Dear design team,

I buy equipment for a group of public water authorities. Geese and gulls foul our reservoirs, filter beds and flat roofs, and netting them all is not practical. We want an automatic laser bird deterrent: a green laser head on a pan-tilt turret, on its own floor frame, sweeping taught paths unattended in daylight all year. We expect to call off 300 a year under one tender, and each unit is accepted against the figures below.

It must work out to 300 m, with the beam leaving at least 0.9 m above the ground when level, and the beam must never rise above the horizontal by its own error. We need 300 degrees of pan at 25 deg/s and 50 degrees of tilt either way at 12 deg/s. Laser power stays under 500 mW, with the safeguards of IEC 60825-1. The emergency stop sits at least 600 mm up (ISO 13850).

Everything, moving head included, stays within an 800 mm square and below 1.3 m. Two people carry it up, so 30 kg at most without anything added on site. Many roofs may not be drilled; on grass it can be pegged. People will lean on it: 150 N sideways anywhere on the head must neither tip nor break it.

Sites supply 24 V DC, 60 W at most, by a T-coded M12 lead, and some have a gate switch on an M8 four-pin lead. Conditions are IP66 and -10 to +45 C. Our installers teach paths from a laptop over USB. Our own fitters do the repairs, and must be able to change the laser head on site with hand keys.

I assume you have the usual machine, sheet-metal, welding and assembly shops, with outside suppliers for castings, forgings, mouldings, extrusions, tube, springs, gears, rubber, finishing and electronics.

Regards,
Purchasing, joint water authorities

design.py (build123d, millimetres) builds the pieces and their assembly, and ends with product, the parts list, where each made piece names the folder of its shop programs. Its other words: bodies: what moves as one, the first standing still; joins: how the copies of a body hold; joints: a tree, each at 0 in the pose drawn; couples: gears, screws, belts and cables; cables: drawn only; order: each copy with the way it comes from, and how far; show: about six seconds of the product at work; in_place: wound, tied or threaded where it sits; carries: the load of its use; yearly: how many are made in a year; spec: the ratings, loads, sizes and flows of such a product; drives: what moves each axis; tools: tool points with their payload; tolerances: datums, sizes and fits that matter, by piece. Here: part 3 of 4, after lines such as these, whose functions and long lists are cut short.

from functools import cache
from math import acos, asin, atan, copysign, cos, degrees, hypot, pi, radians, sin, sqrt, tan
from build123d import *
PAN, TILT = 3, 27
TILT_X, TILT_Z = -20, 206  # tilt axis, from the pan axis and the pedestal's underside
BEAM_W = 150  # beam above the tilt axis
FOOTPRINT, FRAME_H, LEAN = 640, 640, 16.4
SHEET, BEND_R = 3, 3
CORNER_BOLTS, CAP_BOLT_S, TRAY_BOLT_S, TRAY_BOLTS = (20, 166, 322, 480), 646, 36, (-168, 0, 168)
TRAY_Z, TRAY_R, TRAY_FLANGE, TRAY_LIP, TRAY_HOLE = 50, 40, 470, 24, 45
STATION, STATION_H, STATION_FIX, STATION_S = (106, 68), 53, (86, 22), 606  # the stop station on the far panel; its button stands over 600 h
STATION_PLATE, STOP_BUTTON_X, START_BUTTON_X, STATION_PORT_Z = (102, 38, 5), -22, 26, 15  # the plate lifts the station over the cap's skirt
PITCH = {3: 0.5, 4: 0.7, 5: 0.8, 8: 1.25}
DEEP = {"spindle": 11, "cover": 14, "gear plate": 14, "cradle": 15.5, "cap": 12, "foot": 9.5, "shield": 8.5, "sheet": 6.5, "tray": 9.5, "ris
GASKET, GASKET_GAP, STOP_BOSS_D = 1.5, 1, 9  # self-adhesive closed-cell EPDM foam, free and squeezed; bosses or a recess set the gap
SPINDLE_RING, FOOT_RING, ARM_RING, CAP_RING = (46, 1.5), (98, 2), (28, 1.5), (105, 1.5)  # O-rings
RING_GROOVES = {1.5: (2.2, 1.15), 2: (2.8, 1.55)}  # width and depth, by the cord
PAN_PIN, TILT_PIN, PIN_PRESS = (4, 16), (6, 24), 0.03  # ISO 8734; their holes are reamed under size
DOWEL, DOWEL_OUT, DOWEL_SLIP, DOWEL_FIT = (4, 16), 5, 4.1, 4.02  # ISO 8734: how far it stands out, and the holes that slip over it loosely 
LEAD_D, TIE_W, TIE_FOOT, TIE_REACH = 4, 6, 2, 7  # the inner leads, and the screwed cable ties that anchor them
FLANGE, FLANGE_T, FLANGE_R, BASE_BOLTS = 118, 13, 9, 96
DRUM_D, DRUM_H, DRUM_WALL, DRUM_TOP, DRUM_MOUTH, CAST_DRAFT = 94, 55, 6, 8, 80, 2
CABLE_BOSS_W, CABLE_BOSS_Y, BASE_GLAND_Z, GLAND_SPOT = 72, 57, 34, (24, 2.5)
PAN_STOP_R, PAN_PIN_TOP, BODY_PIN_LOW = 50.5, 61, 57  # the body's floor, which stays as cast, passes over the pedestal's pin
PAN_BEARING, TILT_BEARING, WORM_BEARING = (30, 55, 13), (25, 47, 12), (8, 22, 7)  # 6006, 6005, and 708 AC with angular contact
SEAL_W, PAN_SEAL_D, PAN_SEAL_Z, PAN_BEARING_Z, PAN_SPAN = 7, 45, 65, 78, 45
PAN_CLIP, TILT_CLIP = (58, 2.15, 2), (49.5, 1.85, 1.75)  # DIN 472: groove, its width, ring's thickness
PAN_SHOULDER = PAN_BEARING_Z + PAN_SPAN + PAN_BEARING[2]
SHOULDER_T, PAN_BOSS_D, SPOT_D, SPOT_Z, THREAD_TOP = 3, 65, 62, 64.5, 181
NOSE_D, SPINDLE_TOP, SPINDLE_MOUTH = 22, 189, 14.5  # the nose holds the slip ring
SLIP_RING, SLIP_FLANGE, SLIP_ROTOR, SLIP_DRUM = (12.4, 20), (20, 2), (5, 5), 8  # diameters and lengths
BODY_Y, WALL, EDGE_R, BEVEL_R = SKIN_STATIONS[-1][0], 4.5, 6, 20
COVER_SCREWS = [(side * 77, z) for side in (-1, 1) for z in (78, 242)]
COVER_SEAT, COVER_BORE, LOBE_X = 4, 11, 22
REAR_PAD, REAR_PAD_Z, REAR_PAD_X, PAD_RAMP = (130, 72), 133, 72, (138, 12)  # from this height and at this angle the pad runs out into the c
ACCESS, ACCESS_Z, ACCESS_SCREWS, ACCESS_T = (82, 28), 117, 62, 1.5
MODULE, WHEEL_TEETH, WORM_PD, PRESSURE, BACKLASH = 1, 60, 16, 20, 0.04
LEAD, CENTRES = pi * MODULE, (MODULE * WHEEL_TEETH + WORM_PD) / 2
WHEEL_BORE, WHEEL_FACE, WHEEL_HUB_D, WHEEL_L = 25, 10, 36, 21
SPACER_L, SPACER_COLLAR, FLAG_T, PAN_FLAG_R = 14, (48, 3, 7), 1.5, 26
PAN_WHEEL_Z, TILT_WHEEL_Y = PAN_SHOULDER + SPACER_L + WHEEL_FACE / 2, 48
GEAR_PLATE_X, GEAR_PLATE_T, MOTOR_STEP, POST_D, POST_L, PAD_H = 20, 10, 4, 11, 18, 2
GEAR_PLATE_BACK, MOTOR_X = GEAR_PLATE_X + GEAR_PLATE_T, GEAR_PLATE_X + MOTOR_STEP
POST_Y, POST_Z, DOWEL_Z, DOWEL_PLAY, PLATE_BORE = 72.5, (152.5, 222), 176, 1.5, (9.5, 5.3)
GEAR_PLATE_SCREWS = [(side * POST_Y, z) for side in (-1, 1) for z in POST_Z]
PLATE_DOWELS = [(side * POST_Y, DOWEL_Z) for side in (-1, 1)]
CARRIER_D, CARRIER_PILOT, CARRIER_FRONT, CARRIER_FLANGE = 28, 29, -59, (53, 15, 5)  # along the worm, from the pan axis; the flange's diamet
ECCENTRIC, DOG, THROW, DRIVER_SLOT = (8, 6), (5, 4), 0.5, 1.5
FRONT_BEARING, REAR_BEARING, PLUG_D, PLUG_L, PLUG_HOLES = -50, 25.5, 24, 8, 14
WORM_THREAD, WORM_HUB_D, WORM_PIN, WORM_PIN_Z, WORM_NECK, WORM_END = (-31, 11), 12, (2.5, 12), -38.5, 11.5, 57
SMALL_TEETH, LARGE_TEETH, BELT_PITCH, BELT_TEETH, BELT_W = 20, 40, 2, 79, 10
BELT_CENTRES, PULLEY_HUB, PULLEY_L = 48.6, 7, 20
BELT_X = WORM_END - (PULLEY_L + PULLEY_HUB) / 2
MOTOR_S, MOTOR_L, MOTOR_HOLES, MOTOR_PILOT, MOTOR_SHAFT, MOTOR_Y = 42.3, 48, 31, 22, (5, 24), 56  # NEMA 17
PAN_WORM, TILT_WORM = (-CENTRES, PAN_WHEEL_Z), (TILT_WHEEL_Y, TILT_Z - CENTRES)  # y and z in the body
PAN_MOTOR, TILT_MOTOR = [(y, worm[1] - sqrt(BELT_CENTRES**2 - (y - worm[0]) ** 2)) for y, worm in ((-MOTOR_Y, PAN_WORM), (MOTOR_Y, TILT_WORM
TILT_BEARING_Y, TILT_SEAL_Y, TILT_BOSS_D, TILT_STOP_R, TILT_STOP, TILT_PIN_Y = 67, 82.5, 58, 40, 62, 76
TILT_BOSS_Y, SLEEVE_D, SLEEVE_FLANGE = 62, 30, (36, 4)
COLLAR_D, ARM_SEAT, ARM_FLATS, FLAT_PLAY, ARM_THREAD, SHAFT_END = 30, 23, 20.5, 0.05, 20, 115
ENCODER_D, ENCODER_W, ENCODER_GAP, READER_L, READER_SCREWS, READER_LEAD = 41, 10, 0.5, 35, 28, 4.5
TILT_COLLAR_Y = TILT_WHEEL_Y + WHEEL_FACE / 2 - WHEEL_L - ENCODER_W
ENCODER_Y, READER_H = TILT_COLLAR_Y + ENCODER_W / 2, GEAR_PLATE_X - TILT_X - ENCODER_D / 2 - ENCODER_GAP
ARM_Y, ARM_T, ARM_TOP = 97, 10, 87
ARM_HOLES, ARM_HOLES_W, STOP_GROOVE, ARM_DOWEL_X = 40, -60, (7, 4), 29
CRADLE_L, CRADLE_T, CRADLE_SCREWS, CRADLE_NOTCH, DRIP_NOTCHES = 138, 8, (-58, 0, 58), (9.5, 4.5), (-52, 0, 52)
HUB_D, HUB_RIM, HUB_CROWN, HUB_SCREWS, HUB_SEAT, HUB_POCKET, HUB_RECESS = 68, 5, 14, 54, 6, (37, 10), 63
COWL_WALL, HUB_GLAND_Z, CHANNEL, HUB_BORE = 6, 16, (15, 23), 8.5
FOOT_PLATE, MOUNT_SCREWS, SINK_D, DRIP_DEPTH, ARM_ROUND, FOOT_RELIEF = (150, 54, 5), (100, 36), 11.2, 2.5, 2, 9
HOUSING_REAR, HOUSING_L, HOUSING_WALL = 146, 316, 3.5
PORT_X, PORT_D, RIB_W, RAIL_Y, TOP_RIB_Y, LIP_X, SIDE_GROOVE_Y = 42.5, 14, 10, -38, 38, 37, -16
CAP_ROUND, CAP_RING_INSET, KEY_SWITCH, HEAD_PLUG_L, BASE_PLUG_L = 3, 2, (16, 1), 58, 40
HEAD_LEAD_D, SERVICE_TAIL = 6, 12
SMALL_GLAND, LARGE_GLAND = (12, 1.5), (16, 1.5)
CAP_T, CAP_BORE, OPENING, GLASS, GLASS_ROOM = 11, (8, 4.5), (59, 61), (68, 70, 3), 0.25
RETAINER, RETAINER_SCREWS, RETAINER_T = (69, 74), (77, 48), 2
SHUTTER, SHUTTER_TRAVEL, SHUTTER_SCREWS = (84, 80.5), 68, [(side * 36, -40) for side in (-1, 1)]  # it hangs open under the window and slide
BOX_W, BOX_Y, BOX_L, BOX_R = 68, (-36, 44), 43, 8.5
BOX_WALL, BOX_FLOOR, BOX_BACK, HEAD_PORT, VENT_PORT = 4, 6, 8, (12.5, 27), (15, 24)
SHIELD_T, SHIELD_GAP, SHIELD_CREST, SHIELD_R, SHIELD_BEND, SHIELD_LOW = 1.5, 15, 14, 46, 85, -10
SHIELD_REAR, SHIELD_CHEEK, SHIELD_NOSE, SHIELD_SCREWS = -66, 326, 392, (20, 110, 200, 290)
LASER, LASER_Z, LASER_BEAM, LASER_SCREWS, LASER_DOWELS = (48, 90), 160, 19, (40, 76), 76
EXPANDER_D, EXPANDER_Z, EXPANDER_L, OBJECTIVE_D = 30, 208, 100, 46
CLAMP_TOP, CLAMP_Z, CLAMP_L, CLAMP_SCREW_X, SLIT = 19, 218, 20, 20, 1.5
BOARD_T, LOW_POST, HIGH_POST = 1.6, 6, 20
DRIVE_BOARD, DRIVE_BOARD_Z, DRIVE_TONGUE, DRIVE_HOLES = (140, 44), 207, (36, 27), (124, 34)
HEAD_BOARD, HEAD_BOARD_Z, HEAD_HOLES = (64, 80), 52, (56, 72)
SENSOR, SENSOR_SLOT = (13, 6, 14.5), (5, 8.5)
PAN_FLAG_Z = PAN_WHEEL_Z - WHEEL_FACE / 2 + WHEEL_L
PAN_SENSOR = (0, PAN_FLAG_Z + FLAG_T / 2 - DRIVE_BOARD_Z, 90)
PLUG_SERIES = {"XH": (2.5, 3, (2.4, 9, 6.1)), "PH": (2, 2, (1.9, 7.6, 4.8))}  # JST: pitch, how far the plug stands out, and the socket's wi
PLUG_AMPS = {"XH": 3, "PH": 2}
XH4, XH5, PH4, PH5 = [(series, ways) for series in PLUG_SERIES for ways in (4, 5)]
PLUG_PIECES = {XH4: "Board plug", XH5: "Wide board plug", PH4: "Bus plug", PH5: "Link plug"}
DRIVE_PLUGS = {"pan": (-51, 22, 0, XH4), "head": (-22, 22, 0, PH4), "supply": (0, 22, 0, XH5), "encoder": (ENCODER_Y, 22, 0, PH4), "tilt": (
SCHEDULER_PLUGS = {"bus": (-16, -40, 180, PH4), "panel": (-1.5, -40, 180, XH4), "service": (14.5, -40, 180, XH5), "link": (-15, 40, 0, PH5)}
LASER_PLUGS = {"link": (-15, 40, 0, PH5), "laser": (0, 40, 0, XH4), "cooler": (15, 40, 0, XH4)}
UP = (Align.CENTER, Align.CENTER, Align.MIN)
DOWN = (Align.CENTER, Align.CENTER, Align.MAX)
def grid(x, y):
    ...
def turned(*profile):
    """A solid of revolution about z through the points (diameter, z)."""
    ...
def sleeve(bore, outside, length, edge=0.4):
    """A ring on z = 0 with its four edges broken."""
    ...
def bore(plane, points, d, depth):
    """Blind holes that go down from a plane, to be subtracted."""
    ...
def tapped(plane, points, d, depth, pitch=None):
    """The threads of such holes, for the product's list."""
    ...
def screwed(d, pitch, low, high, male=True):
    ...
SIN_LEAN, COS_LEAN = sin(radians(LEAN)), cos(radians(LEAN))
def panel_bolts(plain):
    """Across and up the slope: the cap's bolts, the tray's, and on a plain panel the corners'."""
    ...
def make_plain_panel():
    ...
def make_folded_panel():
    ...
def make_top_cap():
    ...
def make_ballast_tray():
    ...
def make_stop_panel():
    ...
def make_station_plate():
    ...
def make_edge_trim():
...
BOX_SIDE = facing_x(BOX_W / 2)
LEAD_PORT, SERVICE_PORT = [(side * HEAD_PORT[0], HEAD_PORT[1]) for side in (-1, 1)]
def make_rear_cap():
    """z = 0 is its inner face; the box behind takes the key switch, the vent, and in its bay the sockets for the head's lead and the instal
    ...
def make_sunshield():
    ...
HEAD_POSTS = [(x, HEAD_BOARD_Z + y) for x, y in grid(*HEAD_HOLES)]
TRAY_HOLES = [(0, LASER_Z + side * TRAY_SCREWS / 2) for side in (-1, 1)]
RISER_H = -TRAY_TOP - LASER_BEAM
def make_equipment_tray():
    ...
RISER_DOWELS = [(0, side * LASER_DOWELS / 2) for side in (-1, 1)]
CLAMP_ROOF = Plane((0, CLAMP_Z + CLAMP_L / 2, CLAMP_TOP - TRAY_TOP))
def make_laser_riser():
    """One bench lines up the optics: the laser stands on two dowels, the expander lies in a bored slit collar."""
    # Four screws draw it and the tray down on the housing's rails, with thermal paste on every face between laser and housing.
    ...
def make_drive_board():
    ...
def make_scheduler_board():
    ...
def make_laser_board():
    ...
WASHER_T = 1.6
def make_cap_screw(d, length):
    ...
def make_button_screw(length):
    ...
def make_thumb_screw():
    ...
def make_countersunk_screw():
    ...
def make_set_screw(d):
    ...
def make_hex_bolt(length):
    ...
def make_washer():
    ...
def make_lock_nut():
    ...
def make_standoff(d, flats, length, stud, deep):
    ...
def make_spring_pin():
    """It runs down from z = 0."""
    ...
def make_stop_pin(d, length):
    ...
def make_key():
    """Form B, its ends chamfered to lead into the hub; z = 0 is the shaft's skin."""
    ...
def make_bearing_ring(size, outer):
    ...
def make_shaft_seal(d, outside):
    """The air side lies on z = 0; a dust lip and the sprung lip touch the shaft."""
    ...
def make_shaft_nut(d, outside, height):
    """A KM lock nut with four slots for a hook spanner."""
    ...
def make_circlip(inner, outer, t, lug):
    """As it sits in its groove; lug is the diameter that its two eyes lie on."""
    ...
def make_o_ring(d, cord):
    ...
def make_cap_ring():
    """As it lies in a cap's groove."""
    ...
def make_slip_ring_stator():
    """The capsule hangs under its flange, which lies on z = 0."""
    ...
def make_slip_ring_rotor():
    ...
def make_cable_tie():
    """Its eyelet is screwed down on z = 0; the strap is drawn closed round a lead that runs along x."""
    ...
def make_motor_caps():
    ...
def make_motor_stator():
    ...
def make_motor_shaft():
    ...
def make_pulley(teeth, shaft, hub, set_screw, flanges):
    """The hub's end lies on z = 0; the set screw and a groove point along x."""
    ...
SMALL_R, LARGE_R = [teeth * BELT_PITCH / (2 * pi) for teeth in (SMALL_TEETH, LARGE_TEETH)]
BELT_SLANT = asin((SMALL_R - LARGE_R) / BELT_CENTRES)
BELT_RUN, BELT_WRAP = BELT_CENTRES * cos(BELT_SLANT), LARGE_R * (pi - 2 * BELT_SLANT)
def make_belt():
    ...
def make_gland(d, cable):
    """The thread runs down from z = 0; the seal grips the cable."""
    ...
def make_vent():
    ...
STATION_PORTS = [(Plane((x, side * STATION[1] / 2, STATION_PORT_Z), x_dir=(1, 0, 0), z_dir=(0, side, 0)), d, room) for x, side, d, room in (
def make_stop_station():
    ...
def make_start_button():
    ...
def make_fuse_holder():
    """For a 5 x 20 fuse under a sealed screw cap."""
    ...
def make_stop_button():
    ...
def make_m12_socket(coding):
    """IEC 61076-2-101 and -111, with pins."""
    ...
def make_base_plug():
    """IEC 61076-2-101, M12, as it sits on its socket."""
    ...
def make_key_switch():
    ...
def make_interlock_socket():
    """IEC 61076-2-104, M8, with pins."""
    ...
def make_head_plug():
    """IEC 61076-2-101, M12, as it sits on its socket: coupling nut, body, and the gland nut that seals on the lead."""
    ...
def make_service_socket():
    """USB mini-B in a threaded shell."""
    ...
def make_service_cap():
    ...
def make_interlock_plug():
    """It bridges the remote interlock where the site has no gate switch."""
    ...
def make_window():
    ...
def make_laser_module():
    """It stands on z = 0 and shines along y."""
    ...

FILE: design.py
def make_expander_barrel():
    front = EXPANDER_L
    return turned((6, 0), (EXPANDER_D - 1, 0), (EXPANDER_D, 0.5), (EXPANDER_D, 45), (OBJECTIVE_D, 70), (OBJECTIVE_D, front), (40, front), (40, front - 10), (38, front - 10), (38, 70), (22, 45), (22, 8), (6, 8))


def make_expander_lens():
    with BuildPart() as lens:
        with BuildSketch(Plane.XZ):
            with BuildLine():
                Polyline((0, 6), (0, 0), (20, 0), (20, 2))
                RadiusArc((20, 2), (0, 6), -52)
            make_face()
        revolve(axis=Axis.Z)
    return lens.part


def make_desiccant():
    with BuildPart() as sachet:
        Box(40, 30, 8, align=UP)
        fillet(sachet.edges().group_by(Axis.Z)[-1], 3)
    return sachet.part


PLUG_WIRE, PLUG_WALL = 3, 0.8


def make_plug(series, ways):
    """A keyed plug in its socket; the mouth lies on y = 0 and faces y."""
    pitch, out, (ends, depth, height) = PLUG_SERIES[series]
    with BuildPart() as plug:
        Box(ways * pitch + ends, depth, height, align=(Align.CENTER, Align.MAX, Align.MIN))
        with Locations((0, 0, PLUG_WALL)):
            Box(ways * pitch + ends - 2 * PLUG_WALL, out, height - 2 * PLUG_WALL, align=(Align.CENTER, Align.MIN, Align.MIN))
    return plug.part


def make_encoder_ring():
    """A steel ring with two magnetised tracks on its rim."""
    with BuildPart() as ring:
        add(sleeve(WHEEL_BORE, ENCODER_D, ENCODER_W))
        extrude(keyed_bore(0), amount=ENCODER_W, mode=Mode.SUBTRACT)
    return ring.part


READER_TAPS, READER_OUT = [(0, side * READER_SCREWS / 2) for side in (-1, 1)], (0, READER_L / 2, -READER_LEAD)


def make_encoder_reader():
    """Its back lies on z = 0, its face looks down, and its lead leaves along y."""
    with BuildPart() as reader:
        Box(ENCODER_W, READER_L, READER_H, align=DOWN)
        fillet(reader.edges().filter_by(Axis.X), 1.5)
        add(bore(Plane.XY, READER_TAPS, 3, DEEP["reader"]), mode=Mode.SUBTRACT)
    return reader.part


def make_home_sensor():
    with BuildPart() as sensor:
        Box(*SENSOR, align=UP)
        with Locations((0, 0, SENSOR[2])):
            Box(SENSOR_SLOT[0], SENSOR[1], SENSOR_SLOT[1], align=DOWN, mode=Mode.SUBTRACT)
    return sensor.part


# ================================================================ places
def at(origin, x, z):
    return Plane(origin, x_dir=x, z_dir=z).location


def spots(place, points, z=0):
    return [place * Pos(*point, z) for point in points]


def sunk(ring):
    """From a face to the middle of the O-ring in its groove."""
    return Pos(0, 0, -RING_GROOVES[ring[1]][1] / 2)


FLIP = Rot(180, 0, 0)
FACES = [Rot(0, 0, turn) * at((0, -FOOTPRINT / 2, 0), (1, 0, 0), (0, -COS_LEAN, SIN_LEAN)) for turn in (0, 180, 90, 270)]  # two folded panels, then two plain
# Each bolt's place on its panel, with the sheet that lies outside and inside the panel's face.
BOLTS = [(face * Pos(x, s), SHEET * (s == CAP_BOLT_S), SHEET * (1 if s == CAP_BOLT_S and k < 2 else 2)) for k, face in enumerate(FACES) for x, s in panel_bolts(k > 1)]
LONG_BOLTS = [k for k, (_, outside, inside) in enumerate(BOLTS) if outside + inside > 2 * SHEET]  # through three sheets
STATION_SEAT = FACES[1] * Pos(0, STATION_S)
STOP_STATION, STATION_SCREWS = STATION_SEAT * Pos(0, 0, STATION_PLATE[2]), spots(STATION_SEAT, grid(*STATION_FIX), -SHEET)
TURRET = Pos(0, 0, FRAME_H)
BODY = TURRET * Rot(0, 0, PAN)
DRIVE = BODY * Plane.YZ.location  # z runs rearward
CRADLE = BODY * Pos(TILT_X, 0, TILT_Z) * Rot(0, -TILT, 0)
NEAR, FAR = [CRADLE * at((0, 0, 0), (-side, 0, 0), (0, side, 0)) for side in (-1, 1)]  # z runs outward
HUBS = [side * Pos(0, 0, ARM_OUT) * Rot(0, 0, turn) for side, turn in ((NEAR, 0), (FAR, 180))]
WALLS = [BODY * side.location * Pos(0, 0, -BODY_Y) for side in BODY_SIDES]
HEAD = CRADLE * at((HOUSING_REAR, 0, BEAM_W), (0, -1, 0), (-1, 0, 0))
FRONT = HEAD * Pos(0, 0, HOUSING_L)
REAR = HEAD * Rot(0, 180, 0)
UNDER_DECK = HEAD * at((0, RAIL_Y, 0), (1, 0, 0), (0, -1, 0))
UNDER_HEAD = HEAD * HOUSING_FLOOR.location
DECK = HEAD * at((0, TRAY_TOP, 0), (-1, 0, 0), (0, 1, 0))
LASER_SEAT = DECK * Pos(0, LASER_Z, RISER_H)
DRIVE_PCB = DRIVE * Pos(0, DRIVE_BOARD_Z, GEAR_PLATE_BACK + LOW_POST)
LASER_PCB = DECK * Pos(0, HEAD_BOARD_Z, LOW_POST)
SCHEDULER_PCB = LASER_PCB * Pos(0, 0, BOARD_T + HIGH_POST)
BOARDS = {"drive": (DRIVE_PCB, DRIVE_PLUGS), "laser": (LASER_PCB, LASER_PLUGS), "scheduler": (SCHEDULER_PCB, SCHEDULER_PLUGS)}
PLUGS = {(board, name): pcb * Pos(x, y, BOARD_T) * Rot(0, 0, turn) for board, (pcb, plugs) in BOARDS.items() for name, (x, y, turn, _) in plugs.items()}
PLUGS_BY_KIND = {kind: [(board, name) for board, name in PLUGS if BOARDS[board][1][name][3] == kind] for kind in PLUG_PIECES}
PLUG_OUT = {socket: PLUG_SERIES[series][1] for (series, _), sockets in PLUGS_BY_KIND.items() for socket in sockets}
READER = DRIVE * Pos(ENCODER_Y, TILT_Z, GEAR_PLATE_X)
CARRIERS = [DRIVE * place for place in CARRIER_SEATS]
MOTORS = [DRIVE * Pos(*motor, MOTOR_X) for motor in (PAN_MOTOR, TILT_MOTOR)]
BELT_LINES = [belt_line(PAN_WORM, PAN_MOTOR), belt_line(TILT_WORM, TILT_MOTOR)]
BELTS = [motor * Pos(0, 0, BELT_X - MOTOR_X) * Rot(0, 0, line) for motor, line in zip(MOTORS, BELT_LINES)]
ROTORS = [motor * Rot(0, 0, line + 90 - degrees(BELT_SLANT + BELT_PITCH / 2 / SMALL_R)) for motor, line in zip(MOTORS, BELT_LINES)]


def worm_turn(wheel_x, wheel_turn, seat_turn, line):
    """Turns a worm so that its groove takes the wheel's nearest tooth, and its pulley the belt's."""
    turn = -wheel_x / LEAD * 360 - wheel_turn * WHEEL_TEETH
    groove, step = line - seat_turn + 90 - degrees(BELT_SLANT + (BELT_PITCH / 2 - BELT_RUN) / LARGE_R), 360 / LARGE_TEETH
    return groove + round((turn - groove) / step) * step


WORMS = [CARRIERS[0] * Rot(0, 0, worm_turn(0, -PAN, 0, BELT_LINES[0])), CARRIERS[1] * Rot(0, 0, worm_turn(TILT_X, TILT, 90, BELT_LINES[1]))]
SMALL_HUB = BELT_X - MOTOR_X - (PULLEY_L + PULLEY_HUB) / 2
PEDESTAL_PORT = TURRET * PEDESTAL_FACE.location * Pos(0, 0, -GLAND_SPOT[1])
SLIP = TURRET * Pos(0, 0, SPINDLE_TOP)
TIES = [*spots(DRIVE * Pos(0, 0, GEAR_PLATE_X) * UPSTAND_EDGE.location, PLATE_TIES), FAR * SHAFT_FLAT.location * Pos(*SHAFT_TIE)]
DOWELS = [TURRET * Pos(*SPINDLE_DOWEL, DRUM_H - DRUM_TOP), *[side * Pos(0, 0, ARM_Y) * ARM_EDGE.location * Pos(ARM_DOWEL_X, 0, DOWEL_OUT - DOWEL[1]) for side in (NEAR, FAR)],
          *spots(LASER_SEAT, RISER_DOWELS, DOWEL_OUT - DOWEL[1]), *spots(DRIVE, PLATE_DOWELS, GEAR_PLATE_X + DOWEL_OUT - DOWEL[1])]
HUB_PORTS = [hub * HUB_PORT.location for hub in HUBS]
HEAD_ENTRY, SERVICE_ENTRY = spots(REAR * BAY_ROOF.location, (LEAD_PORT, SERVICE_PORT))
HEAD_VENT = REAR * BOX_SIDE.location * Pos(*VENT_PORT)
STATION_OUT, STATION_IN, STATION_FUSE, STATION_INTERLOCK = [STOP_STATION * port.location for port, _, _ in STATION_PORTS]
WORM_RINGS = [carrier * Pos(0, 0, z) for carrier in CARRIERS for z in (FRONT_BEARING, REAR_BEARING)]
PAN_RINGS = [TURRET * Pos(0, 0, PAN_BEARING_Z + z) for z in (0, PAN_SPAN)]
TILT_RINGS = [side * Pos(0, 0, TILT_BEARING_Y) for side in WALLS]

if __name__ == "__main__":
    plain_panel, trim = make_plain_panel(), make_edge_trim()
    frame_bolt, base_bolt, washer, lock_nut = make_hex_bolt(20), make_hex_bolt(30), make_washer(), make_lock_nut()
    m3x6, m3x10, m4x12, m4x16, m5x16, button = make_cap_screw(3, 6), make_cap_screw(3, 10), make_cap_screw(4, 12), make_cap_screw(4, 16), make_cap_screw(5, 16), make_button_screw(10)
    pin, key, wheel, spacer, worm, carrier = make_stop_pin(*PAN_PIN), make_key(), make_worm_wheel(), make_wheel_spacer(), make_worm(), make_worm_carrier()
    low_post, vent = make_standoff(3, 5.5, LOW_POST, 6, 5), make_vent()
    base_bolts, cover_screws = spots(TURRET, grid(BASE_BOLTS, BASE_BOLTS), FLANGE_T), spots(DRIVE, COVER_SCREWS, COVER_X + COVER_SEAT)
    assembly = Compound(children=[
        FACES[0] * make_folded_panel(),  # Folded panel-1
        FACES[1] * make_stop_panel(),  # Stop panel-1
        *[face * plain_panel for face in FACES[2:]],  # Plain panel
        Pos(0, 0, TRAY_Z) * make_ballast_tray(),  # Ballast tray-1
        Pos(0, 0, FRAME_H) * make_top_cap(),  # Top cap-1
        *[face * trim for face in FACES],  # Edge trim
        *[place * Pos(0, 0, outside + WASHER_T) * frame_bolt for k, (place, outside, _) in enumerate(BOLTS) if k not in LONG_BOLTS],  # Frame bolt
        *[BOLTS[k][0] * Pos(0, 0, SHEET + WASHER_T) * make_hex_bolt(25) for k in LONG_BOLTS],  # Long frame bolt
        *[place * Pos(0, 0, outside) * washer for place, outside, _ in BOLTS],  # Washer
        *[place * Pos(0, 0, -inside) * FLIP * lock_nut for place, _, inside in BOLTS],  # Lock nut
        STATION_SEAT * make_station_plate(),  # Station plate-1
        STOP_STATION * make_stop_station(),  # Emergency stop station-1

        STOP_STATION * Pos(STOP_BUTTON_X, 0, STATION_H) * make_stop_button(),  # Emergency stop button-1
        STOP_STATION * Pos(START_BUTTON_X, 0, STATION_H) * make_start_button(),  # Start button-1
        *[place * FLIP * m4x16 for place in STATION_SCREWS],  # Station screw
        STATION_IN * make_m12_socket("T"),  # Inlet socket-1
        STATION_FUSE * make_fuse_holder(),  # Fuse holder-1
        STATION_INTERLOCK * make_interlock_socket(),  # Interlock socket-1
        STATION_INTERLOCK * make_interlock_plug(),  # Interlock plug-1
        STATION_OUT * make_gland(16, 7),  # Base gland-1
        PEDESTAL_PORT * make_m12_socket("B"),  # Base socket-1
        PEDESTAL_PORT * make_base_plug(),  # Base plug-1
        TURRET * FLIP * sunk(FOOT_RING) * make_o_ring(*FOOT_RING),  # Foot O-ring-1
        TURRET * make_pedestal(),  # Pedestal-1
        *[place * Pos(0, 0, WASHER_T) * base_bolt for place in base_bolts],  # Base bolt
        *[place * washer for place in base_bolts],  # Washer
        *[Pos(x, y, FRAME_H - SHEET) * FLIP * lock_nut for x, y in grid(BASE_BOLTS, BASE_BOLTS)],  # Lock nut
        TURRET * Pos(0, 0, DRUM_H) * sunk(SPINDLE_RING) * make_o_ring(*SPINDLE_RING),  # Spindle O-ring-1
        TURRET * make_pan_spindle(),  # Pan spindle-1
        *[place * FLIP * m5x16 for place in spots(TURRET, SPINDLE_SCREWS, DRUM_H - DRUM_TOP)],  # Spindle screw
        SLIP * make_slip_ring_stator(),  # Slip ring stator-1
        SLIP * make_slip_ring_rotor(),  # Slip ring rotor-1
        TURRET * NOSE_SIDE.location * Pos(0, 0, (SLIP_RING[0] - NOSE_D) / 2 + 5) * make_set_screw(3),  # Slip ring set screw-1
        *[place * make_stop_pin(*DOWEL) for place in DOWELS],  # Dowel
        TURRET * Pos(0, PAN_STOP_R, PAN_PIN_TOP - PAN_PIN[1]) * pin,  # Pan stop pin-1
        BODY * Pos(0, -PAN_STOP_R, BODY_PIN_LOW) * pin,  # Pan stop pin-2
        *[wall * Pos(0, TILT_STOP_R, TILT_PIN_Y) * make_stop_pin(*TILT_PIN) for wall in WALLS],  # Tilt stop pin
        BODY * make_body(),  # Body-1
        *[place * make_bearing_ring(PAN_BEARING, False) for place in PAN_RINGS],  # Pan bearing inner ring
        *[place * make_bearing_ring(PAN_BEARING, True) for place in PAN_RINGS],  # Pan bearing outer ring
        BODY * Pos(0, 0, PAN_BEARING_Z + PAN_BEARING[2]) * make_bearing_spacer(),  # Bearing spacer-1
        TURRET * Pos(0, 0, PAN_BEARING_Z + PAN_BEARING[2]) * make_inner_spacer(),  # Inner spacer-1
        BODY * Pos(0, 0, PAN_BEARING_Z - PAN_CLIP[2]) * make_circlip(49, PAN_CLIP[0], PAN_CLIP[2], 47.5),  # Pan circlip-1
        BODY * Pos(0, 0, PAN_SEAL_Z) * make_shaft_seal(PAN_SEAL_D, PAN_BEARING[1]),  # Pan shaft seal-1
        TURRET * Pos(0, 0, PAN_SHOULDER) * spacer,  # Wheel spacer-1
        FAR * Pos(0, 0, TILT_BEARING_Y - SPACER_L) * spacer,  # Wheel spacer-2
        TURRET * PAN_KEY.location * key,  # Key-1
        FAR * TILT_KEY.location * key,  # Key-2
        TURRET * Pos(0, 0, PAN_WHEEL_Z) * wheel,  # Worm wheel-1
        NEAR * Pos(0, 0, -TILT_WHEEL_Y) * Rot(0, 0, 90) * wheel,  # Worm wheel-2
        TURRET * Pos(0, 0, PAN_FLAG_Z) * make_pan_flag(),  # Pan home flag-1
        TURRET * Pos(0, 0, PAN_FLAG_Z + FLAG_T) * make_shaft_nut(WHEEL_BORE, 38, 7),  # Spindle lock nut-1
        FAR * make_tilt_shaft(),  # Tilt shaft-1
        FAR * Pos(0, 0, TILT_COLLAR_Y) * Rot(0, 0, 90) * make_encoder_ring(),  # Tilt encoder ring-1
        *[place * make_bearing_ring(TILT_BEARING, False) for place in TILT_RINGS],  # Tilt bearing inner ring
        *[place * make_bearing_ring(TILT_BEARING, True) for place in TILT_RINGS],  # Tilt bearing outer ring
        *[WALLS[1] * Pos(0, 0, y) * make_circlip(42, TILT_CLIP[0], TILT_CLIP[2], 41.5) for y in TILT_CLIP_Y],  # Tilt circlip
        *[side * Pos(0, 0, ARM_Y) * FLIP * make_seal_sleeve() for side in (NEAR, FAR)],  # Seal sleeve
        *[side * Pos(0, 0, ARM_Y) * FLIP * sunk(ARM_RING) * make_o_ring(*ARM_RING) for side in (NEAR, FAR)],  # Arm O-ring
        *[wall * Pos(0, 0, TILT_SEAL_Y + SEAL_W) * FLIP * make_shaft_seal(SLEEVE_D, TILT_BEARING[1]) for wall in WALLS],  # Tilt shaft seal
        DRIVE * Pos(0, 0, GEAR_PLATE_X) * make_gear_plate(),  # Gear plate-1
        *[place * m5x16 for place in spots(DRIVE, GEAR_PLATE_SCREWS, GEAR_PLATE_BACK - PLATE_BORE[1])],  # Gear plate screw
        READER * make_encoder_reader(),  # Tilt encoder reader-1
        *[place * make_cap_screw(3, 16) for place in spots(DRIVE, READER_HOLES, GEAR_PLATE_BACK)],  # Reader screw
        *[place * make_cable_tie() for place in TIES],  # Cable tie
        *[place * Pos(0, 0, TIE_FOOT) * m3x6 for place in TIES],  # Tie screw
        *[place * Rot(0, 0, 180) * make_motor_caps() for place in MOTORS],  # Stepper motor caps
        *[place * make_motor_stator() for place in MOTORS],  # Stepper motor stator
        *[place * make_motor_shaft() for place in ROTORS],  # Stepper motor shaft
        *[place * m3x10 for place in spots(DRIVE, MOTOR_SCREWS, GEAR_PLATE_BACK)],  # Motor screw
        *[place * Pos(0, 0, SMALL_HUB) * make_pulley(SMALL_TEETH, MOTOR_SHAFT[0], 16, 3, flanges=2) for place in ROTORS],  # Motor pulley
        *[place * Pos(MOTOR_SHAFT[0] / 2 + 4.5, 0, SMALL_HUB + PULLEY_HUB / 2) * Rot(0, 90, 0) * make_set_screw(3) for place in ROTORS],  # Motor pulley set screw
        *[place * carrier for place in CARRIERS],  # Worm carrier
        *[place * Pos(*ECCENTRIC_AT, GEAR_PLATE_BACK) * make_mesh_eccentric() for place in CARRIERS],  # Mesh eccentric
        *[place * make_button_screw(12) for place in spots(DRIVE, CARRIER_HOLES, CARRIER_BACK)],  # Carrier screw
        *[place * make_worm_shaft() for place in WORMS],  # Worm shaft
        *[place * worm for place in WORMS],  # Worm
        *[place * Pos(WORM_PIN[1] / 2, 0, WORM_PIN_Z) * Rot(0, 90, 0) * make_spring_pin() for place in WORMS],  # Worm pin
        *[place * make_bearing_ring(WORM_BEARING, False) for place in WORM_RINGS],  # Worm bearing inner ring
        *[place * make_bearing_ring(WORM_BEARING, True) for place in WORM_RINGS],  # Worm bearing outer ring
        *[place * Pos(0, 0, FRONT_BEARING) * make_bearing_plug() for place in CARRIERS],  # Bearing plug
        *[place * Pos(0, 0, WORM_END) * FLIP * make_pulley(LARGE_TEETH, WORM_BEARING[0], 18, 4, flanges=1) for place in WORMS],  # Worm pulley
        *[place * Pos(WORM_FLAT[0] + 5, 0, WORM_END - PULLEY_HUB / 2) * Rot(0, 90, 0) * make_set_screw(4) for place in WORMS],  # Worm pulley set screw
        *[place * make_belt() for place in BELTS],  # Timing belt
        *[place * low_post for place in spots(DRIVE, DRIVE_POSTS, GEAR_PLATE_BACK) + spots(DECK, HEAD_POSTS)],  # Short standoff
        DRIVE_PCB * make_drive_board(),  # Drive board-1
        DRIVE_PCB * Pos(*PAN_SENSOR[:2]) * Rot(0, 0, PAN_SENSOR[2]) * FLIP * make_home_sensor(),  # Home sensor-1
        *[PLUGS[socket] * make_plug(*XH4) for socket in PLUGS_BY_KIND[XH4]],  # Board plug
        *[PLUGS[socket] * make_plug(*XH5) for socket in PLUGS_BY_KIND[XH5]],  # Wide board plug
        *[PLUGS[socket] * make_plug(*PH4) for socket in PLUGS_BY_KIND[PH4]],  # Bus plug
        *[PLUGS[socket] * make_plug(*PH5) for socket in PLUGS_BY_KIND[PH5]],  # Link plug
        *[place * m3x6 for place in spots(DRIVE_PCB, grid(*DRIVE_HOLES), BOARD_T) + spots(SCHEDULER_PCB, grid(*HEAD_HOLES), BOARD_T)],  # Board screw
        DRIVE * Pos(0, 0, COVER_X - GASKET) * make_cover_gasket(),  # Cover gasket-1
        BODY * make_rear_cover(),  # Rear cover-1
        *[place * m5x16 for place in cover_screws],  # Cover screw
        DRIVE * Pos(0, ACCESS_Z, REAR_PAD_X) * make_rating_plate(),  # Rating plate-1
        *[place * m3x6 for place in spots(DRIVE, ACCESS_HOLES, REAR_PAD_X + ACCESS_T)],  # Rating plate screw
        *[side * Pos(0, 0, ARM_Y) * make_arm() for side in (NEAR, FAR)],  # Cradle arm
        *[side * Pos(0, 0, ARM_OUT) * make_shaft_nut(ARM_THREAD, 32, 6) for side in (NEAR, FAR)],  # Arm lock nut
        *[hub * Pos(0, 0, GASKET_GAP - GASKET) * make_hub_gasket() for hub in HUBS],  # Hub gasket
        *[hub * make_hub_cap() for hub in HUBS],  # Hub cap
        *[place * m4x12 for hub in HUBS for place in spots(hub, HUB_HOLES, HUB_SEAT)],  # Hub screw
        HUB_PORTS[0] * make_gland(12, HEAD_LEAD_D),  # Hub gland-1
        HEAD_ENTRY * make_m12_socket("A"),  # Head socket-1
        HEAD_ENTRY * make_head_plug(),  # Head plug-1
        SERVICE_ENTRY * make_service_socket(),  # Service socket-1
        SERVICE_ENTRY * make_service_cap(),  # Service cap-1
        *[place * vent for place in (HUB_PORTS[1], HEAD_VENT)],  # Breather vent
        CRADLE * Pos(0, 0, ARM_TOP) * make_cradle_plate(),  # Cradle plate-1
        *[place * m5x16 for place in spots(CRADLE, CRADLE_HOLES, ARM_TOP + CRADLE_T - CRADLE_NOTCH[1])],  # Cradle screw with thread lock
        CRADLE * Pos(0, 0, ARM_TOP + CRADLE_T) * make_head_foot(),  # Head foot-1
        *[place * FLIP * make_countersunk_screw() for place in spots(CRADLE, grid(*MOUNT_SCREWS), ARM_TOP)],  # Head screw with thread lock
        HEAD * make_housing(),  # Laser housing-1
        *[place * FLIP * sunk(CAP_RING) * make_cap_ring() for place in (FRONT, REAR)],  # Cap O-ring
        FRONT * make_front_cap(),  # Front cap-1
        REAR * make_rear_cap(),  # Rear cap-1
        *[place * m4x16 for cap in (FRONT, REAR) for place in spots(cap, PORTS, CAP_T - CAP_BORE[1])],  # Cap screw
        FRONT * Pos(0, 0, GASKET_GAP) * make_window(),  # Window-1
        *[FRONT * Pos(0, 0, z + (GASKET_GAP - GASKET) / 2) * make_window_gasket() for z in (GASKET_GAP + GLASS[2], 0)],  # Window gasket
        FRONT * Pos(0, 0, -RETAINER_T) * make_window_retainer(),  # Window retainer-1
        *[place * FLIP * m3x6 for place in spots(FRONT, grid(*RETAINER_SCREWS), -RETAINER_T)],  # Retainer screw
        FRONT * Pos(0, SHUTTER_SCREWS[0][1] - SHUTTER_TRAVEL / 2, CAP_T + SHEET) * make_window_shutter(),  # Window shutter-1
        FRONT * Pos(*SHUTTER_SCREWS[0], CAP_T + SHEET) * make_thumb_screw(),  # Shutter thumb screw-1
        FRONT * Pos(*SHUTTER_SCREWS[1], CAP_T + SHEET) * make_button_screw(8),  # Shutter screw with thread lock-1
        REAR * Pos(0, 0, BOX_L) * make_key_switch(),  # Key switch-1
        *[HEAD * HOUSING_ROOF.location * Pos(z, 0) * make_standoff(4, 7, SHIELD_GAP, 6, 10) for z in SHIELD_SCREWS],  # Shield standoff
        HEAD * make_sunshield(),  # Sunshield-1
        *[HEAD * HOUSING_ROOF.location * Pos(z, 0, SHIELD_GAP + SHIELD_T) * button for z in SHIELD_SCREWS],  # Shield screw
        DECK * Pos(0, 0, -SHEET) * make_equipment_tray(),  # Equipment tray-1
        *[place * button for place in spots(UNDER_DECK, TRAY_HOLES)],  # Tray screw with thread lock
        DECK * make_laser_riser(),  # Laser riser-1
        *[place * make_cap_screw(4, 25) for place in spots(UNDER_HEAD, RAIL_HOLES)],  # Riser screw
        LASER_SEAT * make_laser_module(),  # Laser module-1
        *[place * m3x10 for place in spots(LASER_SEAT, grid(*LASER_SCREWS), 4)],  # Laser screw
        DECK * CLAMP_ROOF.location * Pos(CLAMP_SCREW_X, 0) * make_cap_screw(4, 30),  # Clamp screw-1
        HEAD * Pos(0, 0, EXPANDER_Z) * make_expander_barrel(),  # Beam expander barrel-1
        HEAD * Pos(0, 0, EXPANDER_Z + EXPANDER_L - 10) * make_expander_lens(),  # Beam expander lens-1
        DECK * Pos(0, EXPANDER_Z + 60) * make_desiccant(),  # Desiccant-1
        LASER_PCB * make_laser_board(),  # Laser board-1
        *[place * make_standoff(3, 5.5, HIGH_POST, 6, 6) for place in spots(LASER_PCB, grid(*HEAD_HOLES), BOARD_T)],  # Long standoff
        SCHEDULER_PCB * make_scheduler_board(),  # Scheduler board-1
    ])


# ================================================================ product
def copies(name, *numbers):
    """Copies by their numbers; a lone n means the first n."""
    return [f"{name}-{k}" for k in (range(1, numbers[0] + 1) if len(numbers) == 1 else numbers)]


def ones(*names, number=1):
    return [f"{name}-{number}" for name in names]


def both(*names):
    return ones(*names) + ones(*names, number=2)


def point(place, *p):
    return list((place * Pos(*p)).position)


def way(place, *v):
    return list((place * Pos(*v)).position - place.position)


def put(names, place=Location(), toward=(0, 0, 1), travel=30):
    """A step of assembly: the pieces come from this side of that place."""
    return {"put": [names] if isinstance(names, str) else list(names), "from": way(place, *toward), "travel": travel}


def led(names, place, *moves):
    return {"put": names, "path": [way(place, *move) for move in moves]}


def group(name, first, *steps):
    return {"group": name, "steps": [{"put": [first] if isinstance(first, str) else first}, *steps]}


def cable(d, finish, *stations):
    """Each station is a body, a place, a point there and the cable's direction."""
    return {"d": d, "finish": finish, "through": [[body, point(place, *p), way(place, *Vector(v).normalized())] for body, place, p, v in stations]}


def leaves(body, board, name):
    return body, PLUGS[board, name], (0, PLUG_OUT[board, name], PLUG_WIRE), (0, 1, 0)


def enters(body, board, name):
    return body, PLUGS[board, name], (0, PLUG_OUT[board, name], PLUG_WIRE), (0, -1, 0)


def made(folder, material, finish, **more):
    return {"folder": folder, "material": material, "finish": finish, **more}


def bought(name, material, finish, grams, **more):
    return {"bought": name, "material": material, "finish": finish, "grams": grams, **more}


def fastener(name, finish="stainless steel"):
    return {"bought": name, "material": "stainless steel 304", "finish": finish}


def sealing_screw(d, length, grams):
    return bought(f"sealing screw M{d} x {length}, socket head with an O-ring under it", "stainless steel 304", "stainless steel", grams, threads=[screwed(d, PITCH[d], 0, -length)])


def standoff(d, length, stud, deep, grams):
    return bought(f"hexagon standoff M{d} x {length}, male-female", "stainless steel 304", "stainless steel", grams, threads=[screwed(d, PITCH[d], 0, -stud), screwed(d, PITCH[d], length, length - deep, False)])


def pulley(teeth, shaft, hub, d, flanges, grams):
    thread = {"male": False, "d": d, "pitch": PITCH[d], "from": [shaft / 2, 0, PULLEY_HUB / 2], "to": [hub / 2, 0, PULLEY_HUB / 2]}
    return bought(f"timing pulley GT2, {teeth} teeth, {BELT_W} mm belt, bore {shaft}, {flanges}", "aluminium 6061", "aluminium", grams, threads=[thread])


def m12_socket(kind, mated=True):
    return bought(f"circular connector M12 {kind}, panel, front mount on an O-ring, IP67", "brass", "nickel", 16, threads=[screwed(*LARGE_GLAND, 0, -8), *[screwed(12, 1, 4.5, 14)] * mated])


def plugs_on(board):
    return [f"{PLUG_PIECES[kind]}-{k}" for kind, sockets in PLUGS_BY_KIND.items() for k, (owner, _) in enumerate(sockets, 1) if owner == board]


def over_the_plate(name):
    """The last stations of a lead that rises in front of the gear plate and turns down into its plug."""
    y, x = DRIVE_PLUGS[name][0], GEAR_PLATE_X - READER_LEAD
    return ("body", BODY, (x, y, PLATE_TOP), (0, 0, 1)), ("body", BODY, ((x + OVER_BOARD) / 2, y, PLATE_TOP + (OVER_BOARD - x) / 2), (1, 0, 0)), enters("body", "drive", name)


def bearing(name, k):
    return [f"{name} bearing inner ring-{k}", f"{name} bearing outer ring-{k}"]


def from_inside(name, place, travel):
    """A nut or screw in the frame comes from under the tray, or through a window and by the middle of the frame."""
    clear = place * Pos(0, 0, -travel - 2 * SHEET)
    under = [[-clear.position.X / 5, -clear.position.Y / 5, 0], [0, 0, -60]]
    onward = under if place.position.Z < TRAY_Z else [list(Vector(0, 0, 230) - clear.position), [-FOOTPRINT, 0, 0]]
    return {"put": [name], "path": [way(place, 0, 0, -travel), *onward]}


def bolt_name(number):
    longer = sum(k < number for k in LONG_BOLTS)
    return f"Long frame bolt-{longer}" if number - 1 in LONG_BOLTS else f"Frame bolt-{number - longer}"


def face_bolts(k):
    """The numbers of the bolts on one face of the frame."""
    first = sum(len(panel_bolts(j > 1)) for j in range(k)) + 1
    return range(first, first + len(panel_bolts(k > 1)))


GREY, WHITE, BACK, DOWNWARD = "#8b909b paint", "#e6e3df paint", (0, 0, -1), (0, -1, 0)
SHEET_ALLOY, BAR_ALLOY, CAST_ALLOY, STAINLESS, FOAM = "aluminium 5052-H32", "aluminium 6061-T6", "aluminium A356", "stainless steel 304", "foam"
STEPPER = "NEMA stepper motor 17, 42 x 48, D shaft 5, 0.55 N m, 2 A"
SLIP_UNIT = "capsule slip ring 12.4 x 20 with flange, 12 gold ways of 2 A, wired in two threes and three pairs"
STATION_UNIT = "emergency stop station 106 x 68, 40 mm head, 2 NC, with a start button, 1 NO, 24 V 6 A, IP66"
ENCODER = "magnetic encoder ring and reader 41, bore 25, absolute 18 bit, air gap 0.2 to 0.8, RS-485, 10 to 30 V 1 W"
WORM_BEARING_UNIT = "angular contact ball bearing 708 AC-2RS, 8 x 22 x 7, 25 degrees, C0 1.34 kN"
EXPANDER = "beam expander 20x for 532 nm, 40 mm objective"
BASE_NUMBERS = range(len(BOLTS) + 1, len(BOLTS) + 5)
AXES = ("pan", "tilt")
PANELS = ["Folded panel-1", "Stop panel-1", *both("Plain panel")]
WORLD = Location()
PLATE_TOP = DRIVE_BOARD_Z + DRIVE_BOARD[1] / 2 + PLUG_OUT["drive", "pan"]
OVER_BOARD = GEAR_PLATE_BACK + LOW_POST + BOARD_T + PLUG_WIRE

HEAD_INSIDE = [*ones("Rear cap", "Key switch", "Head socket", "Service socket", "Service cap", "Equipment tray", "Laser riser", "Laser module", "Clamp screw", "Beam expander barrel", "Beam expander lens", "Desiccant", "Laser board", "Scheduler board"),
               *both("Tray screw with thread lock"), *copies("Laser screw", 4), *copies("Long standoff", 4), *copies("Short standoff", 5, 6, 7, 8), *copies("Board screw", 5, 6, 7, 8), *plugs_on("laser"), *plugs_on("scheduler")]

product = {
    "name": "Automated laser bird deterrent turret, outdoor pan-tilt robot",
    "yearly": 300,
    "pieces": {
        "Folded panel": made("folded_panel", SHEET_ALLOY, GREY),
        "Plain panel": made("plain_panel", SHEET_ALLOY, GREY),
        "Ballast tray": made("ballast_tray", SHEET_ALLOY, GREY),
        "Top cap": made("top_cap", SHEET_ALLOY, GREY),
        "Stop panel": made("stop_panel", SHEET_ALLOY, GREY),
        "Station plate": made("station_plate", SHEET_ALLOY, GREY),
        "Pedestal": made("pedestal", CAST_ALLOY, WHITE, threads=tapped(PEDESTAL_FACE.offset(-GLAND_SPOT[1]), [(0, 0)], LARGE_GLAND[0], 7, LARGE_GLAND[1])),
        "Pan spindle": made("pan_spindle", "stainless steel 303", "stainless steel", threads=[screwed(WHEEL_BORE, 1.5, SPINDLE_RELIEF[2], THREAD_TOP), *tapped(SPINDLE_FOOT, SPINDLE_SCREWS, 5, 10)]),
        "Body": made("body", CAST_ALLOY, WHITE),
        "Rear cover": made("rear_cover", CAST_ALLOY, WHITE),
        "Cover gasket": made("cover_gasket", FOAM, "dark grey rubber"),
        "Rating plate": made("rating_plate", SHEET_ALLOY, "black anodised aluminium"),
        "Bearing spacer": made("bearing_spacer", BAR_ALLOY, "aluminium"),
        "Inner spacer": made("inner_spacer", BAR_ALLOY, "aluminium"),
        "Seal sleeve": made("seal_sleeve", "stainless steel 303", "stainless steel"),
        "Wheel spacer": made("wheel_spacer", BAR_ALLOY, "aluminium"),
        "Worm shaft": made("worm_shaft", "stainless steel 303", "stainless steel"),
        "Worm carrier": made("worm_carrier", BAR_ALLOY, "aluminium", threads=[screwed(PLUG_D, 1, CARRIER_FRONT, PLUG_RELIEF - 2, False), *tapped(Plane.XY.offset(CARRIER_BACK), [ECCENTRIC_AT], ECCENTRIC[0], CARRIER_FLANGE[2])]),
        "Bearing plug": made("bearing_plug", "brass C360", "brass", threads=[screwed(PLUG_D, 1, -PLUG_L, -1.5)]),
        "Gear plate": made("gear_plate", BAR_ALLOY, "aluminium"),
        "Pan home flag": made("pan_flag", STAINLESS, "stainless steel"),
        "Mesh eccentric": made("mesh_eccentric", "stainless steel 303", "stainless steel", threads=[screwed(ECCENTRIC[0], PITCH[ECCENTRIC[0]], 0, ECCENTRIC[1])]),
        "Tilt shaft": made("tilt_shaft", "stainless steel 303", "stainless steel", threads=[screwed(ARM_THREAD, 1, side * ARM_RELIEF[2], side * SHAFT_END) for side in (-1, 1)]),
        "Cradle arm": made("arm", BAR_ALLOY, WHITE),
        "Hub cap": made("hub_cap", CAST_ALLOY, WHITE, threads=tapped(HUB_PORT, [(0, 0)], 12, COWL_WALL, 1.5)),
        "Hub gasket": made("hub_gasket", FOAM, "grey rubber"),
        "Cradle plate": made("cradle_plate", BAR_ALLOY, WHITE),
        "Head foot": made("head_foot", SHEET_ALLOY, WHITE),
        "Laser housing": made("housing", "aluminium 6063-T6", WHITE),
        "Front cap": made("front_cap", BAR_ALLOY, WHITE),
        "Rear cap": made("rear_cap", BAR_ALLOY, WHITE, threads=[*tapped(BAY_ROOF, [LEAD_PORT], 16, BOX_FLOOR, 1.5), *tapped(BAY_ROOF, [SERVICE_PORT], 12, BOX_FLOOR, 1.5),
                                                                *tapped(BOX_SIDE, [VENT_PORT], 12, BOX_WALL, 1.5), *tapped(Plane.XY.offset(BOX_L), [(0, 0)], KEY_SWITCH[0], BOX_BACK, KEY_SWITCH[1])]),
        "Window gasket": made("window_gasket", FOAM, "black rubber"),
        "Window retainer": made("window_retainer", STAINLESS, "stainless steel"),
        "Window shutter": made("window_shutter", SHEET_ALLOY, "black anodised aluminium"),
        "Sunshield": made("sunshield", SHEET_ALLOY, WHITE),
        "Equipment tray": made("equipment_tray", SHEET_ALLOY, "black anodised aluminium"),
        "Laser riser": made("laser_riser", BAR_ALLOY, "aluminium"),
        "Drive board": made("drive_board", "FR4", "green"),

        "Scheduler board": made("scheduler_board", "FR4", "green"),
        "Laser board": made("laser_board", "FR4", "green"),
        "Edge trim": bought("clip-on edge trim for 3 mm sheet, with a steel spring core, cut to length", "rubber EPDM", "#4a4b50 rubber", 26, flexible=True),
        # Every thread without a lock nut is fitted with medium thread lock: screws, set screws, standoffs, shaft nuts, the bearing plugs and the mesh eccentrics. Only the shutter's thumb screw has a nylon patch instead.
        "Frame bolt": fastener("ISO4017 M8x20"),
        "Long frame bolt": fastener("ISO4017 M8x25"),
        "Base bolt": fastener("ISO4017 M8x30"),
        "Washer": fastener("ISO7089 M8"),
        "Lock nut": fastener("ISO7040 M8"),
        **{name: fastener("ISO4762 M5x16") for name in ("Spindle screw", "Gear plate screw", "Cover screw", "Cradle screw with thread lock")},
        "Hub screw": fastener("ISO4762 M4x12"),
        "Station screw": fastener("ISO4762 M4x16"),
        "Cap screw": sealing_screw(4, 16, 2.3),
        "Riser screw": sealing_screw(4, 25, 3),
        "Carrier screw": fastener("ISO7380 M4x12"),
        "Tray screw with thread lock": fastener("ISO7380 M4x10"),
        "Shutter screw with thread lock": fastener("ISO7380 M4x8"),
        "Shutter thumb screw": bought("knurled thumb screw M4 x 8, with a nylon patch", "stainless steel 304", "stainless steel", 11, threads=[screwed(4, PITCH[4], 0, -8)]),
        "Reader screw": fastener("ISO4762 M3x16"),
        **{name: fastener("ISO4762 M3x10") for name in ("Motor screw", "Laser screw")},
        **{name: fastener("ISO4762 M3x6") for name in ("Board screw", "Rating plate screw", "Retainer screw", "Tie screw")},
        "Shield screw": fastener("ISO7380 M4x10", WHITE),
        "Clamp screw": fastener("ISO4762 M4x30"),
        "Head screw with thread lock": fastener("ISO10642 M5x20"),
        **{name: {"bought": "ISO4026 M3x5"} for name in ("Motor pulley set screw", "Slip ring set screw")},
        "Worm pulley set screw": {"bought": "ISO4026 M4x5"},
        **{name: bought(f"hardened stainless dowel pin ISO 8734 C1, {d} x {length}", "stainless steel 420", "stainless steel", grams)
           for name, (d, length), grams in (("Pan stop pin", PAN_PIN, 1.5), ("Tilt stop pin", TILT_PIN, 5), ("Dowel", DOWEL, 1.5))},
        "Worm pin": bought("slotted spring pin ISO 8752 2.5 x 12, heavy duty, 4.38 kN", "spring steel", "oiled spring steel", 0.274, flexible=True),
        "Cable tie": bought("screw-mount cable tie with an eyelet for M3", "PA6", "black plastic", 0.2),
        "Short standoff": standoff(3, LOW_POST, 6, 5, 1.2),
        "Long standoff": standoff(3, HIGH_POST, 6, 6, 4),
        "Shield standoff": standoff(4, SHIELD_GAP, 6, 10, 4.5),
        "Key": bought("parallel key DIN 6885 B 8 x 7, cut to 21", "steel C45", "steel", 9),
        **{f"{name} O-ring": {"bought": f"ORING {d}x{cord}"} for name, (d, cord) in (("Spindle", SPINDLE_RING), ("Foot", FOOT_RING), ("Arm", ARM_RING))},
        "Cap O-ring": bought(f"O-ring {CAP_RING[0]} x {CAP_RING[1]}, EPDM, 70 Shore A", "rubber EPDM", "black rubber", 0.7),
        # A matched pair from the catalogue, on 38 centres. Mean flank pressure (DIN 3996) is 165 MPa at 8 N m and 285 at stall; the bronze bears 520.
        "Worm wheel": bought("worm wheel, module 1, 60 teeth, throated, bronze CuSn12Ni, bore 25 H7 with keyway", "phosphor bronze", "bronze", 255),
        "Worm": bought("worm, module 1, one start, right hand, case hardened, flanks ground, bore 8 H7 with cross hole", "case-hardening steel 16MnCr5", "ground steel", 57),
        "Pan bearing inner ring": bought("ball bearing 6006-2RS, 30 x 55 x 13", "bearing steel 100Cr6", "steel", 42),
        "Pan bearing outer ring": bought("ball bearing 6006-2RS, 30 x 55 x 13", "bearing steel 100Cr6", "steel", 74),
        **{f"Tilt bearing {ring} ring": {"bought": "BEARING 6005"} for ring in ("inner", "outer")},
        **{f"Worm bearing {ring} ring": bought(WORM_BEARING_UNIT, "bearing steel 100Cr6", "steel", grams) for ring, grams in (("inner", 4), ("outer", 8))},
        "Pan circlip": bought("bore circlip DIN 472 55 x 2", "spring steel", "blackened spring steel", 9),
        "Tilt circlip": bought("bore circlip DIN 472 47 x 1.75", "spring steel", "blackened spring steel", 7),
        "Pan shaft seal": bought("rotary shaft seal 45 x 55 x 7, type AS, nbr", "rubber", "black rubber", 9),
        "Tilt shaft seal": bought("rotary shaft seal 30 x 47 x 7, type AS, nbr", "rubber", "black rubber", 13),
        "Spindle lock nut": bought("shaft lock nut KM5, M25 x 1.5", "steel", "steel", 28, threads=[screwed(WHEEL_BORE, 1.5, 0, 7, False)]),
        "Arm lock nut": bought("shaft lock nut KM4, M20 x 1", STAINLESS, "stainless steel", 19, threads=[screwed(ARM_THREAD, 1, 0, 6, False)]),
        "Stepper motor caps": bought(STEPPER, "die-cast aluminium", "aluminium", 53, threads=tapped(Plane.XY, grid(MOTOR_HOLES, MOTOR_HOLES), 3, 4.5)),
        "Stepper motor stator": bought(STEPPER, "laminated steel", "black paint", 313),
        "Stepper motor shaft": bought(STEPPER, "stainless steel 303", "ground steel", 4),
        "Motor pulley": pulley(SMALL_TEETH, MOTOR_SHAFT[0], 16, 3, "two flanges", 6),
        "Worm pulley": pulley(LARGE_TEETH, WORM_BEARING[0], 18, 4, "one flange", 19),
        "Timing belt": bought("timing belt GT2, 2 mm pitch, 10 wide, endless, 158 long, 79 teeth", "rubber", "black rubber", 2, flexible=True),
        "Home sensor": bought("slotted optical home switch, 5 mm gap, 5 V, on a 3.5 mm lead spacer", "PC", "black plastic", 1),
        "Tilt encoder ring": bought(ENCODER, "stainless steel 430", "black magnetic rim on steel", 61),
        "Tilt encoder reader": bought(ENCODER, "aluminium", "black anodised aluminium", 16, threads=tapped(Plane.XY, READER_TAPS, 3, DEEP["reader"])),
        # Only the socket is soldered; the plug pulls out of it
        **{name: bought(f"JST {series} {ways}-way right-angle socket with its keyed plug, {PLUG_AMPS[series]} A", "PA6", "white plastic", 1) for (series, ways), name in PLUG_PIECES.items()},
        "Slip ring stator": bought(SLIP_UNIT, "PC", "black plastic", 5),
        "Slip ring rotor": bought(SLIP_UNIT, "PC", "black plastic", 1),
        "Base gland": {"bought": "GLAND M16", "finish": "black plastic"},
        "Hub gland": {"bought": "GLAND M12", "finish": "black plastic"},
        "Interlock socket": bought("circular connector M8 A, 4 pins, panel, front mount M12 x 1.5, 30 V 4 A, IP67", "brass", "nickel", 7, threads=[screwed(12, 1.5, 0, -8), screwed(8, 1, 4.5, 11)]),
        "Head socket": m12_socket("A, 4 pins, 4 A"),
        "Head plug": bought("circular connector M12 A, 4 poles, cable plug, wired by hand, for cable of 4 to 6.5, 4 A, IP67", "PA6", "black plastic", 23, threads=[screwed(12, 1, 4.5, 14, False)]),
        "Service socket": bought("sealed USB mini-B panel socket, front mount M12 x 1.5, with its lead, IP67", "brass", "nickel", 11, threads=[screwed(*SMALL_GLAND, 0, -SERVICE_TAIL), screwed(12, 1, 3.5, 9)]),
        "Service cap": bought("screw cap M12 x 1 with a seal, for a panel socket, IP67", "brass", "nickel", 6, threads=[screwed(12, 1, 3.5, 9, False)]),
        "Interlock plug": bought("circular connector M8 A, bridging plug, 30 V 4 A, IP67", "TPE", "black plastic", 3, threads=[screwed(8, 1, 4.5, 11, False)]),
        "Base plug": bought("circular connector M12 B, 5 poles, plug moulded on its cable, 4 A, IP67", "TPE", "black plastic", 14, threads=[screwed(12, 1, 4.5, 14, False)]),
        "Breather vent": bought("membrane breather vent M12 x 1.5, IP68", "PA6", "light grey plastic", 2, threads=[screwed(12, 1.5, 0, -6)]),
        "Emergency stop station": bought(STATION_UNIT, "ASA", "yellow plastic", 230, threads=[*tapped(CAP_INSIDE, grid(*STATION_FIX), 4, 11), *[t for port, d, _ in STATION_PORTS for t in tapped(port, [(0, 0)], d, 10, 1.5)]]),
        "Emergency stop button": bought(STATION_UNIT, "PA6", "red plastic", 14),
        "Start button": bought(STATION_UNIT, "PA6", "green plastic", 3),
        "Fuse holder": bought("panel fuse holder 5 x 20, M12 x 1.5, IP67, with a 3.15 A slow sand-filled fuse", "PA6", "black plastic", 7, threads=[screwed(12, 1.5, 0, -10)]),
        "Inlet socket": m12_socket("T, 4 pins, 24 V DC supply 12 A", mated=False),
        "Base socket": m12_socket("B, 5 pins, 4 A"),
        "Key switch": bought("key switch 16 mm, 1 NO, 24 V 2 A, with a 24 V LED ring, IP67", "zinc", "dark grey", 22, threads=[screwed(*KEY_SWITCH, 0, -12)]),
        "Window": bought("coated glass window 68 x 70 x 3", "glass", "smoked glass", 36),
        "Laser module": bought("laser module 532 nm 450 mW, 5 V 6 W, with current regulator, thermistor and a 12 V 7 ohm Peltier element", "aluminium", "black anodised aluminium", 260),
        "Beam expander barrel": bought(EXPANDER, "aluminium", "black anodised aluminium", 120),
        "Beam expander lens": bought(EXPANDER, "glass", "clear", 13),
        "Desiccant": bought("silica gel sachet 10 g, self-adhesive", "paper", "white", 10),
    },
    "bodies": {
        "frame": [],
        "stop button": ["Emergency stop button-1"],
        "start button": ["Start button-1"],
        "body": [*ones("Body", "Bearing spacer", "Pan circlip", "Pan shaft seal", "Slip ring rotor", "Gear plate", "Drive board", "Home sensor", "Tilt encoder reader", "Cover gasket", "Rear cover", "Rating plate"),
                 "Pan stop pin-2", *copies("Dowel", 6, 7), *plugs_on("drive"), *both("Tilt stop pin", "Tilt circlip", "Cable tie", "Tie screw", "Reader screw", "Mesh eccentric"),
                 *both("Pan bearing outer ring", "Tilt bearing outer ring", "Tilt shaft seal", "Stepper motor caps", "Stepper motor stator", "Worm carrier", "Bearing plug", "Timing belt", "Rating plate screw"),
                 *[c for name in ("Gear plate screw", "Worm bearing outer ring", "Short standoff", "Board screw", "Cover screw") for c in copies(name, 4)], *copies("Motor screw", 6), *copies("Carrier screw", 8)],
        "head": [*ones("Wheel spacer", "Key", "Worm wheel", number=2), *ones("Cable tie", "Tie screw", number=3), *copies("Dowel", 2, 3, 4, 5),
                 *ones("Tilt shaft", "Tilt encoder ring", "Cradle plate", "Head foot", "Laser housing", "Front cap", "Window", "Window retainer", "Window shutter", "Shutter thumb screw", "Shutter screw with thread lock", "Sunshield", "Hub gland", "Head plug"),
                 *both("Tilt bearing inner ring", "Seal sleeve", "Arm O-ring", "Cradle arm", "Arm lock nut", "Hub gasket", "Hub cap", "Breather vent", "Cap O-ring", "Window gasket"), *copies("Cradle screw with thread lock", 6),
                 *[c for name in ("Hub screw", "Head screw with thread lock", "Cap screw", "Riser screw", "Retainer screw", "Shield standoff", "Shield screw") for c in copies(name, 4)], *HEAD_INSIDE],
        **{f"{axis} worm": [*ones("Worm", "Worm shaft", "Worm pin", "Worm pulley", "Worm pulley set screw", number=k), *copies("Worm bearing inner ring", 2 * k - 1, 2 * k)] for k, axis in enumerate(AXES, 1)},
        **{f"{axis} rotor": ones("Stepper motor shaft", "Motor pulley", "Motor pulley set screw", number=k) for k, axis in enumerate(AXES, 1)},
    },
    "joins": [
        *[[f"Edge trim-{k}", panel, "clamp"] for k, panel in enumerate(PANELS, 1)],
        ["Pan stop pin-1", "Pedestal-1", "press"],
        *[[name, "Body-1", "press"] for name in ["Pan stop pin-2", "Pan shaft seal-1", "Tilt bearing outer ring-2", *both("Pan bearing outer ring", "Tilt stop pin", "Tilt shaft seal")]],
        *[[f"Dowel-{k}", seat, "press"] for k, seat in enumerate(["Pedestal-1", *both("Cradle arm"), "Laser riser-1", "Laser riser-1", "Body-1", "Body-1"], 1)],
        *[[f"Worm pin-{k}", f"{name}-{k}", "press"] for k in (1, 2) for name in ("Worm shaft", "Worm")],
        *[[name, "Body-1", "snap"] for name in ["Pan circlip-1", *both("Tilt circlip")]],
        ["Cover gasket-1", "Rear cover-1", "glue"], *[[f"Hub gasket-{k}", f"Hub cap-{k}", "glue"] for k in (1, 2)],
        ["Beam expander barrel-1", "Laser riser-1", "clamp"], ["Desiccant-1", "Equipment tray-1", "glue"],
        ["Home sensor-1", "Drive board-1", "solder"],
        *[[name, f"{board.capitalize()} board-1", "solder"] for board in BOARDS for name in plugs_on(board)],
    ],
